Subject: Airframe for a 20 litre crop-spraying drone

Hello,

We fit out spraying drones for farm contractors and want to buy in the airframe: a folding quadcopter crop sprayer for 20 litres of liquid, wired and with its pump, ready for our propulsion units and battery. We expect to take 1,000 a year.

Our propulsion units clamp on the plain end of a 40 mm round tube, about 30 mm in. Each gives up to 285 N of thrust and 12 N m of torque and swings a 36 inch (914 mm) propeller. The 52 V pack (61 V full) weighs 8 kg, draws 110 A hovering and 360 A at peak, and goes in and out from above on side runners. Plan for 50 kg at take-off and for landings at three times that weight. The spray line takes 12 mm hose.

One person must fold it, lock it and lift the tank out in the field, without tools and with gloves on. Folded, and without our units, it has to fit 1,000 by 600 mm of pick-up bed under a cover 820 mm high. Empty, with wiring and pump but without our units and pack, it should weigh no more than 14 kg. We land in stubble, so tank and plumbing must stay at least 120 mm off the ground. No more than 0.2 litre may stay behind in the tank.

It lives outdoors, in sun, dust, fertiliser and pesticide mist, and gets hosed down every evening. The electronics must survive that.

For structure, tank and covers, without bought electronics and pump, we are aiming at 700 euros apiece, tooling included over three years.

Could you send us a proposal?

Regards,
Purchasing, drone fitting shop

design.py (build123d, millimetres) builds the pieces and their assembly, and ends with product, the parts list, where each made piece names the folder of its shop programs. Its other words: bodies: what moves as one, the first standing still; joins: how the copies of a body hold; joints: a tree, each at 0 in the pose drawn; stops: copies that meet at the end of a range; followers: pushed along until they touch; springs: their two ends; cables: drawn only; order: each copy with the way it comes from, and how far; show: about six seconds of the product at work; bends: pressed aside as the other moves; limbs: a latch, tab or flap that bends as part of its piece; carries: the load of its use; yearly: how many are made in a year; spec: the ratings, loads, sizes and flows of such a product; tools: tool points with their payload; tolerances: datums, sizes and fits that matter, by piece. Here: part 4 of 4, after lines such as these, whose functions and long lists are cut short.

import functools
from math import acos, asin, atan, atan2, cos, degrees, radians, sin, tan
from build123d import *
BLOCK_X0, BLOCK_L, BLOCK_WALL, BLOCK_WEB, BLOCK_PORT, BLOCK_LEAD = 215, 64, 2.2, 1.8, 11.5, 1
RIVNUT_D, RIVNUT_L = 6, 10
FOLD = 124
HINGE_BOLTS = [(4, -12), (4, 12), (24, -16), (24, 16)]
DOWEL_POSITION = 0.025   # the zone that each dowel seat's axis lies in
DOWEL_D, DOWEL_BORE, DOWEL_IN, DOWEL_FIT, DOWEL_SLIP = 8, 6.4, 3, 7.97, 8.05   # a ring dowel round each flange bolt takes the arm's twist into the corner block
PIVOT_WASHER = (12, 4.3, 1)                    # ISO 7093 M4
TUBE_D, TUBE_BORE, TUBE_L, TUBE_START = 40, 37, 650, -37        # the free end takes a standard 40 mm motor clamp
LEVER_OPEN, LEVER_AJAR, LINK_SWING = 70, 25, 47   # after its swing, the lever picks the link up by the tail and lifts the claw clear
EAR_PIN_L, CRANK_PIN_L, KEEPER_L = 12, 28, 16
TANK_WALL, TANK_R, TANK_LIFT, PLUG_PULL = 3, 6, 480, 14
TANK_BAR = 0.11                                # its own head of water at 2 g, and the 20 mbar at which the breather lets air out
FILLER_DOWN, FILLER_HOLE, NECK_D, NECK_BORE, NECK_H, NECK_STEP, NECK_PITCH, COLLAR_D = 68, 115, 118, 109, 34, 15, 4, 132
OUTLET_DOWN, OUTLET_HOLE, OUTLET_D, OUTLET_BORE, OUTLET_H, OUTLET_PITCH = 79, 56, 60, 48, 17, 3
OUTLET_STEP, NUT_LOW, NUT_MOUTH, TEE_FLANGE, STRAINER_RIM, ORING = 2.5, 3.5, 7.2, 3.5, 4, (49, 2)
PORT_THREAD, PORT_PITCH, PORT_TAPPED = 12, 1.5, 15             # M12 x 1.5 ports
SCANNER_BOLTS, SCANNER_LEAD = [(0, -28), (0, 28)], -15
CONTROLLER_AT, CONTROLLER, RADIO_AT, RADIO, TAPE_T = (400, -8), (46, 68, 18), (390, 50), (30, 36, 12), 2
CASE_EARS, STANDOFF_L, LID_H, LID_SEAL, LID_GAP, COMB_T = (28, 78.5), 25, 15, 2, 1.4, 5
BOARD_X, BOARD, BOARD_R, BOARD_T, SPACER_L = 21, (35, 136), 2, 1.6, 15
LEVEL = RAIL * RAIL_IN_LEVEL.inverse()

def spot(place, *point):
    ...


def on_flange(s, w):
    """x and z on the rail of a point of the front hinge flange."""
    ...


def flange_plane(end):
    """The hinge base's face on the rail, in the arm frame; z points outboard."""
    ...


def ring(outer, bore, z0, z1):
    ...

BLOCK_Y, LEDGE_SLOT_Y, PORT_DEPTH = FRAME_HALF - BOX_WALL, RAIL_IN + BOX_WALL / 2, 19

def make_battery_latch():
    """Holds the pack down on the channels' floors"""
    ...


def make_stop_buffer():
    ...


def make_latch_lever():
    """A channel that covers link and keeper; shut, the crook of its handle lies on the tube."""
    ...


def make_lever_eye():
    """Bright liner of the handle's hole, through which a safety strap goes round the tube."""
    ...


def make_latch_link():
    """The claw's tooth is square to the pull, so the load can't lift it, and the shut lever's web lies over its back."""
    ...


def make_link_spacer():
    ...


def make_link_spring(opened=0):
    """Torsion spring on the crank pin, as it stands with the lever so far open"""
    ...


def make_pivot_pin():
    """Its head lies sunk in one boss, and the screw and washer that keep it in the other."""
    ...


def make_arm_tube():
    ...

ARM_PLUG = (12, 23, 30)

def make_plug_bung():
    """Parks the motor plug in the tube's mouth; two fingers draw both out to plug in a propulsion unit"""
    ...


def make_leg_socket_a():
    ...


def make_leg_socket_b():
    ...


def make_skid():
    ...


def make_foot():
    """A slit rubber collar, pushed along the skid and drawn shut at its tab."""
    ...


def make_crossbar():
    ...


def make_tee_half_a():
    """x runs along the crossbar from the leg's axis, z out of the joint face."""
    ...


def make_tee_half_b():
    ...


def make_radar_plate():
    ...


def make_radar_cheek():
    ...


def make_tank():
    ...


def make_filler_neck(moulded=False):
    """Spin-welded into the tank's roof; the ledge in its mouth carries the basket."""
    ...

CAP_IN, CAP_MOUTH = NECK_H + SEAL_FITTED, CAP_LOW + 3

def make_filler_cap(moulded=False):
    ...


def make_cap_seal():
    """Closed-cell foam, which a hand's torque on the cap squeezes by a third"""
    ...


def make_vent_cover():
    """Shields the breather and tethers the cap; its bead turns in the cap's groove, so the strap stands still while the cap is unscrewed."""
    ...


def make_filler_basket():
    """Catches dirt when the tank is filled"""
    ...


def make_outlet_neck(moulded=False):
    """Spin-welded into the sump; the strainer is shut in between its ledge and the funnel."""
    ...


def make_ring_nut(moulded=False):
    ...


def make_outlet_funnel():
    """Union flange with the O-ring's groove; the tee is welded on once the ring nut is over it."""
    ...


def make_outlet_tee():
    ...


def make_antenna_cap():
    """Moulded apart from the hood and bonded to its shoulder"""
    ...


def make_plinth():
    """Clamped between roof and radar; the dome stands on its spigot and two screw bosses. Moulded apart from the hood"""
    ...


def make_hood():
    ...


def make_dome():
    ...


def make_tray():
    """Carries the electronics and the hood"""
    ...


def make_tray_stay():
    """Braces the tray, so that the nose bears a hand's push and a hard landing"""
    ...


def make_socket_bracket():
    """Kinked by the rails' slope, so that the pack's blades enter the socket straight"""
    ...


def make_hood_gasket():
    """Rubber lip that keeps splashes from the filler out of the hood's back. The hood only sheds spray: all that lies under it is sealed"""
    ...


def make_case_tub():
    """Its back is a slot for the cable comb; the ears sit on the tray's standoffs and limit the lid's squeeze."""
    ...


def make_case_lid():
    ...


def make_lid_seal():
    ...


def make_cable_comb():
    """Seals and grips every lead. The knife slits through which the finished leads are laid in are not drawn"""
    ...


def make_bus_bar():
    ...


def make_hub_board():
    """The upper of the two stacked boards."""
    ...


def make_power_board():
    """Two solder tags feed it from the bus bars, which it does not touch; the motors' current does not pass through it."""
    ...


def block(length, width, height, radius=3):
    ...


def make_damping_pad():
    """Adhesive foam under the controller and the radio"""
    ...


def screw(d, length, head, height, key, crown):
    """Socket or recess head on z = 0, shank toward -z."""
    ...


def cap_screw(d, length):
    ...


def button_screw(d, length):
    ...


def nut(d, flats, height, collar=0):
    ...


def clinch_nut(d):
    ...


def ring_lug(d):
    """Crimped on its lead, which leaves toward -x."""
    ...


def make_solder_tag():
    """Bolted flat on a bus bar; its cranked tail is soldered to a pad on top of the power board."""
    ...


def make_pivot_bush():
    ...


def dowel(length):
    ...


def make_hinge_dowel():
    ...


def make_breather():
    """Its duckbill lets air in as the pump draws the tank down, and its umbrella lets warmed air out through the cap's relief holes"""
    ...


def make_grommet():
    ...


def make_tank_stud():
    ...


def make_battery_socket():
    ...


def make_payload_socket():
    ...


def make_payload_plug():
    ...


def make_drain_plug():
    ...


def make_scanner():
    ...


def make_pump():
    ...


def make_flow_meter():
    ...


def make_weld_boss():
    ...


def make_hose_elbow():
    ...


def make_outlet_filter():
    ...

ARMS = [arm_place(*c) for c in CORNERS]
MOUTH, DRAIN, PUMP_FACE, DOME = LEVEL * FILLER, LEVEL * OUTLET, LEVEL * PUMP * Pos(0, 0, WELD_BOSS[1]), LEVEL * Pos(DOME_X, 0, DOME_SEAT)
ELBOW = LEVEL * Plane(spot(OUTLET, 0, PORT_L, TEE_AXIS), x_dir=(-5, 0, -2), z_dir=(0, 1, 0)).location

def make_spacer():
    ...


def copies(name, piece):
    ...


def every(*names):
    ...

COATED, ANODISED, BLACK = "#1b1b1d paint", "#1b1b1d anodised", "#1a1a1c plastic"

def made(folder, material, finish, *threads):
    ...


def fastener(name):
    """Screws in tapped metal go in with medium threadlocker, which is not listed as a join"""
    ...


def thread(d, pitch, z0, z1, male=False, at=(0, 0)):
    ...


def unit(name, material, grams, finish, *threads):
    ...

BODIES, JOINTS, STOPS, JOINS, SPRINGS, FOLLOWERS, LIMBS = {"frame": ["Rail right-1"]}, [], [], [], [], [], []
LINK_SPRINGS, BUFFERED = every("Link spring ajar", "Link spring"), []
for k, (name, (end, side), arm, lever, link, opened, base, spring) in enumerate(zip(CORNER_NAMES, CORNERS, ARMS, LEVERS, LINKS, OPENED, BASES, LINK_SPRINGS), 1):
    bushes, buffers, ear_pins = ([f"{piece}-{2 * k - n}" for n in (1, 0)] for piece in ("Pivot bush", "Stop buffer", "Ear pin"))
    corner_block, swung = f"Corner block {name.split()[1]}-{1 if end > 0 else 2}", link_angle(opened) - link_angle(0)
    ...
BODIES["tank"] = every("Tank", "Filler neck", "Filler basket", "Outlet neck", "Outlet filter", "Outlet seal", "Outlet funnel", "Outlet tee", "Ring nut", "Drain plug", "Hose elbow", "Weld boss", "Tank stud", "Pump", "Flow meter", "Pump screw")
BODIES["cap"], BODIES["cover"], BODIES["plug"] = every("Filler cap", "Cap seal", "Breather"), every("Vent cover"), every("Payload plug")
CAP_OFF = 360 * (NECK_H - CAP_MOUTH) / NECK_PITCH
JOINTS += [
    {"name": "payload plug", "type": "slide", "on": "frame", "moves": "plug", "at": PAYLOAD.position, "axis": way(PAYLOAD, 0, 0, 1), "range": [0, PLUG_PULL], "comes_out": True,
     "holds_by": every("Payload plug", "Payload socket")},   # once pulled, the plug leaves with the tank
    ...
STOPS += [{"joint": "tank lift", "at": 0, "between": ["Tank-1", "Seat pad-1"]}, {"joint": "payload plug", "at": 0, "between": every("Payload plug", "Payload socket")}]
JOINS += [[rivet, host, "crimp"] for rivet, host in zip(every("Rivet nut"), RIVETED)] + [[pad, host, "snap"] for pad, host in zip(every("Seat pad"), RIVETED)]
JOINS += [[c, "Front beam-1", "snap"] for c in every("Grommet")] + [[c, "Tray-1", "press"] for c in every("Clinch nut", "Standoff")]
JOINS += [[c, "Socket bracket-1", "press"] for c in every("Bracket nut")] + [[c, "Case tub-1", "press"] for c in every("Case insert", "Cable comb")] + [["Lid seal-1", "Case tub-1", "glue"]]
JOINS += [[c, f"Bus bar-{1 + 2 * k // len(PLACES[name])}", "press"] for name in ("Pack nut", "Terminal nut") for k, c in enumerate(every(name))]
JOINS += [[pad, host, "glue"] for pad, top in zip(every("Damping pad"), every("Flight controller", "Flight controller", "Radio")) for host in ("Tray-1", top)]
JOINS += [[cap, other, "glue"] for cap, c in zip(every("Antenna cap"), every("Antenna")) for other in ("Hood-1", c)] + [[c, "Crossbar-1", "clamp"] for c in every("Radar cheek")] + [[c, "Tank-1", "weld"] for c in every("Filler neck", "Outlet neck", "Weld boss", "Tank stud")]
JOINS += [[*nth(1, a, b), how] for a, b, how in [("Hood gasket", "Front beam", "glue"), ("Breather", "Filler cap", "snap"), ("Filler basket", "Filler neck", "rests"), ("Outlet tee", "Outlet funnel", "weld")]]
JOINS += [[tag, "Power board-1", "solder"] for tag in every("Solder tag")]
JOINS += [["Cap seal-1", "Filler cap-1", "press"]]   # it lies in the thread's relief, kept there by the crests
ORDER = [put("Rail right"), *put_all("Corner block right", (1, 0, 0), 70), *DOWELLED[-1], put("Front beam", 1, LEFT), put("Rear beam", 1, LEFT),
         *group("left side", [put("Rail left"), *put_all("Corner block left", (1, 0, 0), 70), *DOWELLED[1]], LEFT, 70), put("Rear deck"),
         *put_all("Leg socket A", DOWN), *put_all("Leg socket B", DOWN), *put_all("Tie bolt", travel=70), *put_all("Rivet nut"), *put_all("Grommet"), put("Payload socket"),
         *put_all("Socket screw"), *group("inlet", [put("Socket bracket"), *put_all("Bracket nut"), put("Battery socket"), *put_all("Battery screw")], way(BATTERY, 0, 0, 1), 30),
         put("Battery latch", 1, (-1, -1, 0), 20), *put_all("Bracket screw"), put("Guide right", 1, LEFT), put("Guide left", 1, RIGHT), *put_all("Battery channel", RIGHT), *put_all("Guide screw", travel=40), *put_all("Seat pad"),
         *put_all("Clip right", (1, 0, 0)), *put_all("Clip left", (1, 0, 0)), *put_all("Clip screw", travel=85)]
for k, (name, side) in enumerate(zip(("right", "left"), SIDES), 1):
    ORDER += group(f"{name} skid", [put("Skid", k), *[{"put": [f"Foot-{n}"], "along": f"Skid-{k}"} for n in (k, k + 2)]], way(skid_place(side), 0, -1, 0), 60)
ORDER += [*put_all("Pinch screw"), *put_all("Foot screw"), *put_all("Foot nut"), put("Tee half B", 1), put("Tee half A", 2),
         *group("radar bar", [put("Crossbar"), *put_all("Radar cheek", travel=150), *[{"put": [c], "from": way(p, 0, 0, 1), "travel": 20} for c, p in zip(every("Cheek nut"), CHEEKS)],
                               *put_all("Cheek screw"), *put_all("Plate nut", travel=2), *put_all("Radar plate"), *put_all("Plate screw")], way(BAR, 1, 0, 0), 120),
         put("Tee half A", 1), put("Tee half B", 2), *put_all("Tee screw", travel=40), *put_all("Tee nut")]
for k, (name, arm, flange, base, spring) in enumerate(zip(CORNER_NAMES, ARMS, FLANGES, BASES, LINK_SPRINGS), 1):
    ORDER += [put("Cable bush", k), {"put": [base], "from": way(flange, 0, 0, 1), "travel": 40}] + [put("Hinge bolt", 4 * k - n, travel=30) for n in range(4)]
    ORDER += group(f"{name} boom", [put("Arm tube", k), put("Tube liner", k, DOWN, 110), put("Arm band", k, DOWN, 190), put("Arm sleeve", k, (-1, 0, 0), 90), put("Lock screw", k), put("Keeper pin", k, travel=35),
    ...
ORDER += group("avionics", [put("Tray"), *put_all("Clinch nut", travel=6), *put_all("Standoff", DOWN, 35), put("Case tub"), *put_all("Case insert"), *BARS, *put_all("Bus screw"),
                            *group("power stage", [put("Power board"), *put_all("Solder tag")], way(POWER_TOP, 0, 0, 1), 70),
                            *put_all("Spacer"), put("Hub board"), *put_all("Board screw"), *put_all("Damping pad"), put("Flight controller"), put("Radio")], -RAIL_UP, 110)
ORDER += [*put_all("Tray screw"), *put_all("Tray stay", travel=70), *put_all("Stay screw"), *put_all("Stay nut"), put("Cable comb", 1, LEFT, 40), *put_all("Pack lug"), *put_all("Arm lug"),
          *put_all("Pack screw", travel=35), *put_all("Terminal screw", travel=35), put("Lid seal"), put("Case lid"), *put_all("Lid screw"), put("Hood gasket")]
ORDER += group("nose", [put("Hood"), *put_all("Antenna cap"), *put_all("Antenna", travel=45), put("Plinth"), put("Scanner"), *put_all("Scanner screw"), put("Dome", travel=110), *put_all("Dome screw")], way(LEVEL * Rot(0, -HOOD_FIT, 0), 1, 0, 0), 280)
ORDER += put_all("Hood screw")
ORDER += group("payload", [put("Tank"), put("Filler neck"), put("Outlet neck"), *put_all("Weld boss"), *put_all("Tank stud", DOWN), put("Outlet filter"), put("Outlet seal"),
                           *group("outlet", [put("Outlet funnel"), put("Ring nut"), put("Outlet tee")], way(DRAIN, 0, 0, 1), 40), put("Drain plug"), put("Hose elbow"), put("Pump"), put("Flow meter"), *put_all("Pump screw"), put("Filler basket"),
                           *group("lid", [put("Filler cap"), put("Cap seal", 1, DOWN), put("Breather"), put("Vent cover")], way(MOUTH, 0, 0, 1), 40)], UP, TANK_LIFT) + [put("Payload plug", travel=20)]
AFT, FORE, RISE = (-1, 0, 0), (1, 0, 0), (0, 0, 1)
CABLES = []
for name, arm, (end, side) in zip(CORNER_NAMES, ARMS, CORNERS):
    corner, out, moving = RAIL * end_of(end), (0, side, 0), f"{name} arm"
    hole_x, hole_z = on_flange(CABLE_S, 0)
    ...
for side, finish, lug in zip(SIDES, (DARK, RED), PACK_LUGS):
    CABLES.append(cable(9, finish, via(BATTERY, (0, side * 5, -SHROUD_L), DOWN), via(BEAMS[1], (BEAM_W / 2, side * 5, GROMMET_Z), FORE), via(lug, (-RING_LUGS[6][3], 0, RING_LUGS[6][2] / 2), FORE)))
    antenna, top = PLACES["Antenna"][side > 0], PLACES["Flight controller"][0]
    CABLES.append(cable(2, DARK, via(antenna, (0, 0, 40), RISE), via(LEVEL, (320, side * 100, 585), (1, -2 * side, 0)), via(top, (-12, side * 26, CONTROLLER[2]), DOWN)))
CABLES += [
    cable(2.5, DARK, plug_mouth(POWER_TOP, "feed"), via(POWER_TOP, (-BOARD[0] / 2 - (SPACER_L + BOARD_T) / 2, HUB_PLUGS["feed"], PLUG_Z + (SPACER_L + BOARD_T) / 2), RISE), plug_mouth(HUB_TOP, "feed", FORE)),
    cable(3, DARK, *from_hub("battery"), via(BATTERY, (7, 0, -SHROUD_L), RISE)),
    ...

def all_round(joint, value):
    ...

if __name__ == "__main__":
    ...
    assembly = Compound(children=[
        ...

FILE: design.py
        *copies("Plug bung", make_plug_bung()),  # Plug bung
        *copies("Pivot pin", make_pivot_pin()),  # Pivot pin
        *copies("Latch lever", make_latch_lever()),  # Latch lever
        *copies("Lever eye", make_lever_eye()),  # Lever eye
        *copies("Latch link", make_latch_link()),  # Latch link
        *copies("Link spring", make_link_spring()),  # Link spring
        *copies("Link spring ajar", make_link_spring(LEVER_AJAR)),  # Link spring ajar
        *copies("Link spacer", make_link_spacer()),  # Link spacer
        *copies("Stop buffer", make_stop_buffer()),  # Stop buffer
        *copies("Leg socket A", make_leg_socket_a()),  # Leg socket A
        *copies("Leg socket B", make_leg_socket_b()),  # Leg socket B
        *copies("Skid", make_skid()),  # Skid
        *copies("Foot", make_foot()),  # Foot
        *copies("Crossbar", make_crossbar()),  # Crossbar
        *copies("Tee half A", make_tee_half_a()),  # Tee half A
        *copies("Tee half B", make_tee_half_b()),  # Tee half B
        *copies("Radar cheek", make_radar_cheek()),  # Radar cheek
        *copies("Radar plate", make_radar_plate()),  # Radar plate
        *copies("Tray", make_tray()),  # Tray
        *copies("Tray stay", make_tray_stay()),  # Tray stay
        *copies("Socket bracket", make_socket_bracket()),  # Socket bracket
        *copies("Battery latch", make_battery_latch()),  # Battery latch
        *copies("Case tub", make_case_tub()),  # Case tub
        *copies("Case lid", make_case_lid()),  # Case lid
        *copies("Lid seal", make_lid_seal()),  # Lid seal
        *copies("Cable comb", make_cable_comb()),  # Cable comb
        *copies("Bus bar", make_bus_bar()),  # Bus bar
        *copies("Power board", make_power_board()),  # Power board
        *copies("Hub board", make_hub_board()),  # Hub board
        *copies("Damping pad", make_damping_pad()),  # Damping pad
        *copies("Hood gasket", make_hood_gasket()),  # Hood gasket
        *copies("Hood", make_hood()),  # Hood
        *copies("Antenna cap", make_antenna_cap()),  # Antenna cap
        *copies("Plinth", make_plinth()),  # Plinth
        *copies("Dome", make_dome()),  # Dome
        *copies("Tank", make_tank()),  # Tank
        *copies("Filler neck", make_filler_neck()),  # Filler neck
        *copies("Filler basket", make_filler_basket()),  # Filler basket
        *copies("Filler cap", make_filler_cap()),  # Filler cap
        *copies("Cap seal", make_cap_seal()),  # Cap seal
        *copies("Vent cover", make_vent_cover()),  # Vent cover
        *copies("Outlet neck", make_outlet_neck()),  # Outlet neck
        *copies("Outlet funnel", make_outlet_funnel()),  # Outlet funnel
        *copies("Outlet tee", make_outlet_tee()),  # Outlet tee
        *copies("Ring nut", make_ring_nut()),  # Ring nut
        *copies("Tie bolt", cap_screw(5, 65)),  # Tie bolt
        *copies("Clip screw", cap_screw(4, 12)),  # Clip screw
        *copies("Guide screw", button_screw(4, 12)),  # Guide screw
        *copies("Hinge bolt", cap_screw(6, 25)),  # Hinge bolt
        *copies("Lock screw", button_screw(4, 8)),  # Lock screw
        *copies("Pivot screw", button_screw(4, 10)),  # Pivot screw
        *copies("Pinch screw", cap_screw(4, 12)),  # Pinch screw
        *copies("Foot screw", button_screw(3, 12)),  # Foot screw
        *copies("Tee screw", button_screw(4, 35)),  # Tee screw
        *copies("Cheek screw", cap_screw(4, 16)),  # Cheek screw
        *copies("Plate screw", button_screw(3, 10)),  # Plate screw
        *copies("Socket screw", button_screw(4, 12)),  # Socket screw
        *copies("Battery screw", button_screw(4, 8)),  # Battery screw
        *copies("Bracket screw", button_screw(4, 10)),  # Bracket screw
        *copies("Tray screw", button_screw(4, 10)),  # Tray screw
        *copies("Board screw", button_screw(3, 6)),  # Board screw
        *copies("Bus screw", button_screw(3, 8)),  # Bus screw
        *copies("Pack screw", cap_screw(6, 10)),  # Pack screw
        *copies("Terminal screw", cap_screw(4, 8)),  # Terminal screw
        *copies("Lid screw", button_screw(3, 16)),  # Lid screw
        *copies("Hood screw", button_screw(3, 6)),  # Hood screw
        *copies("Stay screw", button_screw(4, 10)),  # Stay screw
        *copies("Scanner screw", button_screw(3, 10)),  # Scanner screw
        *copies("Pump screw", cap_screw(4, 8)),  # Pump screw
        *copies("Dome screw", screw(2.9, 9.5, 5.5, 2.4, 0, 1)),  # Dome screw
        *copies("Tee nut", nut(4, 7, 3.2, 5)),  # Tee nut
        *copies("Cheek nut", nut(4, 7, 3.2, 5)),  # Cheek nut
        *copies("Stay nut", nut(4, 7, 3.2, 5)),  # Stay nut
        *copies("Foot nut", nut(3, 5.5, 2.4, 4)),  # Foot nut
        *copies("Plate nut", nut(3, 5.5, 2.4, 4)),  # Plate nut
        *copies("Pivot washer", ring(*PIVOT_WASHER[:2], 0, PIVOT_WASHER[2])),  # Pivot washer
        *copies("Ear pin", dowel(EAR_PIN_L)),  # Ear pin
        *copies("Crank pin", dowel(CRANK_PIN_L)),  # Crank pin
        *copies("Keeper pin", dowel(KEEPER_L)),  # Keeper pin
        *copies("Hinge dowel", make_hinge_dowel()),  # Hinge dowel
        *copies("Clinch nut", clinch_nut(3)),  # Clinch nut
        *copies("Bracket nut", clinch_nut(4)),  # Bracket nut
        *copies("Pack nut", clinch_nut(6)),  # Pack nut
        *copies("Terminal nut", clinch_nut(4)),  # Terminal nut
        *copies("Case insert", ring(4, 3, -4, 0)),  # Case insert
        *copies("Pack lug", ring_lug(6)),  # Pack lug
        *copies("Arm lug", ring_lug(4)),  # Arm lug
        *copies("Solder tag", make_solder_tag()),  # Solder tag
        *copies("Standoff", ring(4.2, 3, 0, STANDOFF_L)),  # Standoff
        *copies("Weld boss", make_weld_boss()),  # Weld boss
        *copies("Tank stud", make_tank_stud()),  # Tank stud
        *copies("Outlet seal", Solid.make_torus(sum(ORING) / 2, ORING[1] / 2)),  # Outlet seal
        *copies("Rivet nut", ring(RIVNUT_D, 4, -RIVNUT_L, 0)),  # Rivet nut
        *copies("Spacer", make_spacer()),  # Spacer
        *copies("Grommet", make_grommet()),  # Grommet
        *copies("Arm tube", make_arm_tube()),  # Arm tube
        *copies("Pivot bush", make_pivot_bush()),  # Pivot bush
        *copies("Motor plug", block(*ARM_PLUG)),  # Motor plug
        *copies("Battery socket", make_battery_socket()),  # Battery socket
        *copies("Payload socket", make_payload_socket()),  # Payload socket
        *copies("Payload plug", make_payload_plug()),  # Payload plug
        *copies("Flight controller", block(*CONTROLLER)),  # Flight controller
        *copies("Radio", block(*RADIO)),  # Radio
        *copies("Antenna", ring(20, 0, 0, 40)),  # Antenna
        *copies("Scanner", make_scanner()),  # Scanner
        *copies("Pump", make_pump()),  # Pump
        *copies("Flow meter", make_flow_meter()),  # Flow meter
        *copies("Hose elbow", make_hose_elbow()),  # Hose elbow
        *copies("Drain plug", make_drain_plug()),  # Drain plug
        *copies("Breather", make_breather()),  # Breather
        *copies("Outlet filter", make_outlet_filter()),  # Outlet filter
    ])

def dowel_seats(face, seats):
    """The four dowel seats of a flange are held in place to each other, square to the face that seats."""
    return {"datums": [face], "features": [{"at": seat, "position": DOWEL_POSITION} for seat in seats]}


TOLERANCES = {
    **{f"{name} hinge base": dowel_seats(spot(flange_plane(end).location, 14, 0, 0), [spot(flange_plane(end).location, *p, DOWEL_IN / 2) for p in HINGE_BOLTS])
       for name, end in (("Front", 1), ("Rear", -1))},
    **{f"Corner block {name}": dowel_seats((BLOCK_X0 + BLOCK_WALL / 2, side * BLOCK_Y, 0), [(x, side * (BLOCK_Y - DOWEL_IN / 2), z) for x, z in (on_flange(*p) for p in HINGE_BOLTS)])
       for name, side in (("left", 1), ("right", -1))}}

product = {
    "name": "Folding quadcopter crop-sprayer airframe, 20 litres",
    "yearly": 1000,
    "pieces": {
        "Rail right": made("rail_right", "aluminium 6061-T6", COATED),
        "Rail left": made("rail_left", "aluminium 6061-T6", COATED),
        "Front beam": made("front_beam", "aluminium 6061-T6", COATED),
        "Rear beam": made("rear_beam", "aluminium 6061-T6", COATED),
        "Corner block right": made("corner_block_right", "aluminium 6061-T6", ANODISED),
        "Corner block left": made("corner_block_left", "aluminium 6061-T6", ANODISED),
        "Rear deck": made("rear_deck", "aluminium 5052-H32", COATED),
        "Clip right": made("clip_right", "PA6", BLACK),
        "Clip left": made("clip_left", "PA6", BLACK),
        "Guide right": made("guide_right", "PA6-GF30", BLACK),
        "Guide left": made("guide_left", "PA6-GF30", BLACK),
        "Battery channel": made("battery_channel", "PA6-GF30", BLACK),
        "Seat pad": made("seat_pad", "rubber EPDM", "black rubber"),
        "Front hinge base": made("front_hinge_base", "aluminium A380", COATED),
        "Rear hinge base": made("rear_hinge_base", "aluminium A380", COATED),
        "Cable bush": made("cable_bush", "acetal (POM)", BLACK),
        "Arm sleeve": made("arm_sleeve", "aluminium 6061-T6", ANODISED),
        "Tube liner": made("tube_liner", "aluminium 6061-T6", "aluminium"),
        "Arm band": made("arm_band", "rubber EPDM", "black rubber"),
        "Plug bung": made("plug_bung", "foam", "black rubber"),
        "Pivot pin": made("pivot_pin", "alloy steel 42CrMo4", "blackened steel"),
        "Latch lever": made("latch_lever", "aluminium 6061-T6", ANODISED),
        "Lever eye": made("lever_eye", "aluminium 6061-T6", "aluminium"),
        "Latch link": made("latch_link", "aluminium 7075-T6", ANODISED),
        "Link spring": made("link_spring", "stainless spring steel 301", "steel"),
        "Link spring ajar": made("link_spring_ajar", "stainless spring steel 301", "steel"),
        "Link spacer": made("link_spacer", "acetal (POM)", BLACK),
        "Stop buffer": made("stop_buffer", "rubber EPDM", "black rubber"),
        "Leg socket A": made("leg_socket_a", "aluminium A380", COATED),
        "Leg socket B": made("leg_socket_b", "aluminium A380", COATED),
        "Skid": made("skid", "aluminium 6061-T6", COATED),
        "Foot": made("foot", "rubber EPDM", "black rubber"),
        "Crossbar": made("crossbar", "aluminium 6061-T6", COATED),
        "Tee half A": made("tee_half_a", "PA6-GF30", BLACK),
        "Tee half B": made("tee_half_b", "PA6-GF30", BLACK),
        "Radar cheek": made("radar_cheek", "PA6-GF30", BLACK),
        "Radar plate": made("radar_plate", "PA6-GF30", BLACK),
        "Tray": made("tray", "aluminium 5052-H32", COATED),
        "Tray stay": made("tray_stay", "aluminium 5052-H32", COATED),
        "Socket bracket": made("socket_bracket", "aluminium 5052-H32", COATED),
        "Battery latch": made("battery_latch", "PA6-GF30", BLACK),
        "Case tub": made("case_tub", "PC-ABS V0", BLACK),
        "Case lid": made("case_lid", "PC-ABS V0", BLACK),
        "Lid seal": made("lid_seal", "foam", "black rubber"),
        "Cable comb": made("cable_comb", "rubber EPDM", "black rubber"),
        "Bus bar": made("bus_bar", "copper", "tin"),
        "Power board": made("power_board", "FR4", "green plastic"),
        "Hub board": made("hub_board", "FR4", "green plastic"),
        "Damping pad": made("damping_pad", "foam", "grey plastic"),
        "Hood gasket": made("hood_gasket", "rubber EPDM", "black rubber"),
        "Hood": made("hood", "ASA", "#9fb2d4 plastic"),
        "Antenna cap": made("antenna_cap", "ASA", "#9fb2d4 plastic"),
        "Plinth": made("plinth", "ASA", "#9fb2d4 plastic"),
        "Dome": made("dome", "ASA", "#9fb2d4 plastic"),
        "Tank": made("tank", "HDPE", "#dcdcdc plastic"),
        "Filler neck": made("filler_neck", "HDPE", "#3e4446 plastic", thread(NECK_D, NECK_PITCH, NECK_H - 0.5, NECK_STEP + 1.5 * NECK_PITCH, True)),
        "Filler basket": made("filler_basket", "PP", "white plastic"),
        "Filler cap": made("filler_cap", "PP", "#4a5356 plastic", thread(NECK_D, NECK_PITCH, CAP_MOUTH, CAP_IN - 6)),
        "Cap seal": made("cap_seal", "foam", "black rubber"),
        "Vent cover": made("vent_cover", "silicone", "#e8380d plastic"),
        "Outlet neck": made("outlet_neck", "HDPE", BLACK, thread(OUTLET_D, OUTLET_PITCH, OUTLET_H, OUTLET_STEP + 1.5 * OUTLET_PITCH, True)),
        "Outlet funnel": made("outlet_funnel", "PP", BLACK),
        "Outlet tee": made("outlet_tee", "PP", BLACK),
        "Ring nut": made("ring_nut", "PP", BLACK, thread(OUTLET_D, OUTLET_PITCH, NUT_MOUTH, OUTLET_H - 1.5)),
        "Tie bolt": fastener("ISO4762 M5x65"),
        "Clip screw": fastener("ISO4762 M4x12"),
        "Guide screw": fastener("ISO7380 M4x12"),
        "Hinge bolt": fastener("ISO4762 M6x25"),
        "Lock screw": fastener("ISO7380 M4x8"),
        "Pivot screw": fastener("ISO7380 M4x10"),
        "Pinch screw": fastener("ISO4762 M4x12"),
        "Foot screw": fastener("ISO7380 M3x12"),
        "Tee screw": fastener("ISO7380 M4x35"),
        "Cheek screw": fastener("ISO4762 M4x16"),
        "Plate screw": fastener("ISO7380 M3x10"),
        "Socket screw": fastener("ISO7380 M4x12"),
        "Battery screw": fastener("ISO7380 M4x8"),
        "Bracket screw": fastener("ISO7380 M4x10"),
        "Tray screw": fastener("ISO7380 M4x10"),
        "Board screw": fastener("ISO7380 M3x6"),
        "Bus screw": fastener("ISO7380 M3x8"),
        "Pack screw": fastener("ISO4762 M6x10"),
        "Terminal screw": fastener("ISO4762 M4x8"),
        "Lid screw": fastener("ISO7380 M3x16"),
        "Hood screw": fastener("ISO7380 M3x6"),
        "Stay screw": fastener("ISO7380 M4x10"),
        "Scanner screw": fastener("ISO7380 M3x10"),
        "Pump screw": fastener("ISO4762 M4x8"),
        "Dome screw": fastener("TAPPING 2.9x9.5"),
        "Tee nut": fastener("ISO10511 M4"),
        "Cheek nut": fastener("ISO10511 M4"),
        "Stay nut": fastener("ISO10511 M4"),

        "Foot nut": fastener("ISO10511 M3"),
        "Plate nut": fastener("ISO10511 M3"),
        "Pivot washer": unit("large washer ISO 7093 M4", "stainless steel 304", 0.8, "blackened steel"),
        "Ear pin": fastener("ISO2338 5x12"),
        "Crank pin": fastener("ISO2338 5x28"),
        "Keeper pin": fastener("ISO2338 5x16"),
        "Hinge dowel": unit("hollow ring dowel 8 x 6.4 x 8", "stainless steel 420", 1.1, "steel"),
        "Clinch nut": {"bought": "CLINCH M3"},
        "Bracket nut": {"bought": "CLINCH M4"},
        "Pack nut": {"bought": "CLINCH M6"},
        "Terminal nut": {"bought": "CLINCH M4"},
        "Case insert": {"bought": "INSERT M3x4"},
        "Pack lug": unit("crimp ring lug DIN 46234, M6, 25 mm2", "copper", 7, "tin"),
        "Arm lug": unit("crimp ring lug DIN 46234, M4, 6 mm2", "copper", 1.4, "tin"),
        "Solder tag": unit("cranked solder tag M4, tinned", "brass", 0.8, "tin"),
        "Standoff": {"bought": "STANDOFF M3x25"},
        "Weld boss": unit("spin-weld boss with a blind M4 brass insert", "HDPE", 2, "white plastic", thread(4, 0.7, 0, -6.5)),
        "Tank stud": unit("spin-weld ball stud 10 mm", "HDPE", 1.2, "white plastic"),
        "Outlet seal": {"bought": "ORING 49x2", "material": "rubber FKM"},
        "Rivet nut": unit("blind rivet nut M4, flush head", "stainless steel 304", 1.2, "steel", thread(4, 0.7, 0, -RIVNUT_L)),
        "Spacer": unit("hex spacer M3 x 15, male and female", "brass", 3, "brass", thread(3, 0.5, 0, -6, True), thread(3, 0.5, SPACER_L, SPACER_L - 8)),
        "Grommet": unit("rubber grommet for a 25 mm hole", "rubber EPDM", 1, "black rubber"),
        "Arm tube": unit("roll-wrapped carbon fibre tube 40 x 37 x 650, drilled", "carbon fibre", 183, "#2a2a2c plastic"),
        "Pivot bush": unit("wrapped flanged bush 8 x 10 x 9.5, PTFE-lined", "phosphor bronze", 3, "bronze"),
        "Motor plug": unit("keyed motor plug XT90 with female contacts and signal pins, 90 A", "PA6", 12, BLACK),
        "Battery socket": unit("potted anti-spark blade battery socket with data pins, 80 V 200 A, 400 A peak", "PBT-GF30", 85, BLACK),
        "Payload socket": unit("sealed push-pull connector 6-pole 10 A", "PA6", 9, BLACK),
        "Payload plug": unit("sealed push-pull connector 6-pole 10 A", "PA6", 12, BLACK),
        "Flight controller": unit("flight controller with IMU, barometer and dual RTK receiver, IP67, 12 V 5 W", "aluminium", 85, "dark grey paint"),
        "Radio": unit("radio receiver 2.4 GHz, IP67, 5 V 1 W", "ABS", 18, BLACK),
        "Antenna": unit("helical GNSS antenna", "ABS", 18, BLACK),
        "Scanner": unit("all-round obstacle radar, IP67, 12 V 8 W", "ABS", 220, "dark grey plastic", *[thread(3, 0.5, 0, 8, at=p) for p in SCANNER_BOLTS]),
        "Pump": unit("brushless diaphragm pump with driver and check valves, 52 V 60 W, 5 L/min", "PP", 380, BLACK),
        "Flow meter": unit("flow meter 12 V with self-closing 12 mm hose coupling", "PP", 55, "white plastic"),
        "Hose elbow": unit("swivel hose elbow M12 x 1.5 with FKM seal, for 12 mm hose", "acetal (POM)", 9, BLACK, thread(PORT_THREAD, PORT_PITCH, 0, -12, True)),
        "Drain plug": unit("screw plug M12 x 1.5 with FKM seal", "PP", 2, BLACK, thread(PORT_THREAD, PORT_PITCH, 0, -12, True)),
        "Breather": unit("two-way duckbill and umbrella vent valve for a 5 mm hole, relief at 20 mbar", "rubber FKM", 0.4, "black rubber"),
        "Outlet filter": unit("top-hat suction strainer 48 mm, 50 mesh", "PP", 10, "white plastic"),
    },
    "bodies": BODIES, "joins": JOINS, "joints": JOINTS, "stops": STOPS, "order": ORDER,
    "cables": CABLES, "springs": SPRINGS, "followers": FOLLOWERS, "limbs": LIMBS,
    "bends": [["Hood gasket-1", "Hood-1"], *BUFFERED], "tolerances": TOLERANCES,
    "tools": [{"on": "Tank-1", "at": spot(LEVEL, -70, 0, 450), "payload_kg": 20}],
    "carries": [{"on": ["Tank-1"], "newtons": 200}, {"on": every("Battery channel"), "newtons": 80}],   # spray, and the battery
    "show": [{"move": move, "seconds": seconds} for move, seconds in [
        (all_round("latch", LEVER_OPEN), 0.6), (all_round("fold", FOLD), 1.2),
        (all_round("fold", 0), 1.2), (all_round("latch", 0), 0.6),
        ({"payload plug": PLUG_PULL}, 0.2), ({"tank lift": TANK_LIFT / 2}, 0.6), ({"filler cap": CAP_OFF, "cover swivel": -CAP_OFF}, 0.5),
        ({"filler cap": 0, "cover swivel": 0}, 0.5), ({"tank lift": 0}, 0.6), ({"payload plug": 0}, 0.2)]],
    "spec": {"grams": 9800,                    # estimate for the airframe without propulsion units and battery
             "volts": 52,
             "loads": [{"on": "Arm tube-2", "newtons": 285, "way": RISE, "at": spot(ARMS[1], TUBE_START + TUBE_L - 30, 0, 0)},   # one rotor's full thrust
                       {"in": "Tank-1", "bar": TANK_BAR}],
             "flows": [{"of": "water", "bar": TANK_BAR, "in": spot(MOUTH, 0, 0, NECK_H - 2), "out": spot(ELBOW, 18, 0, 10), "bore": 8}]},
}
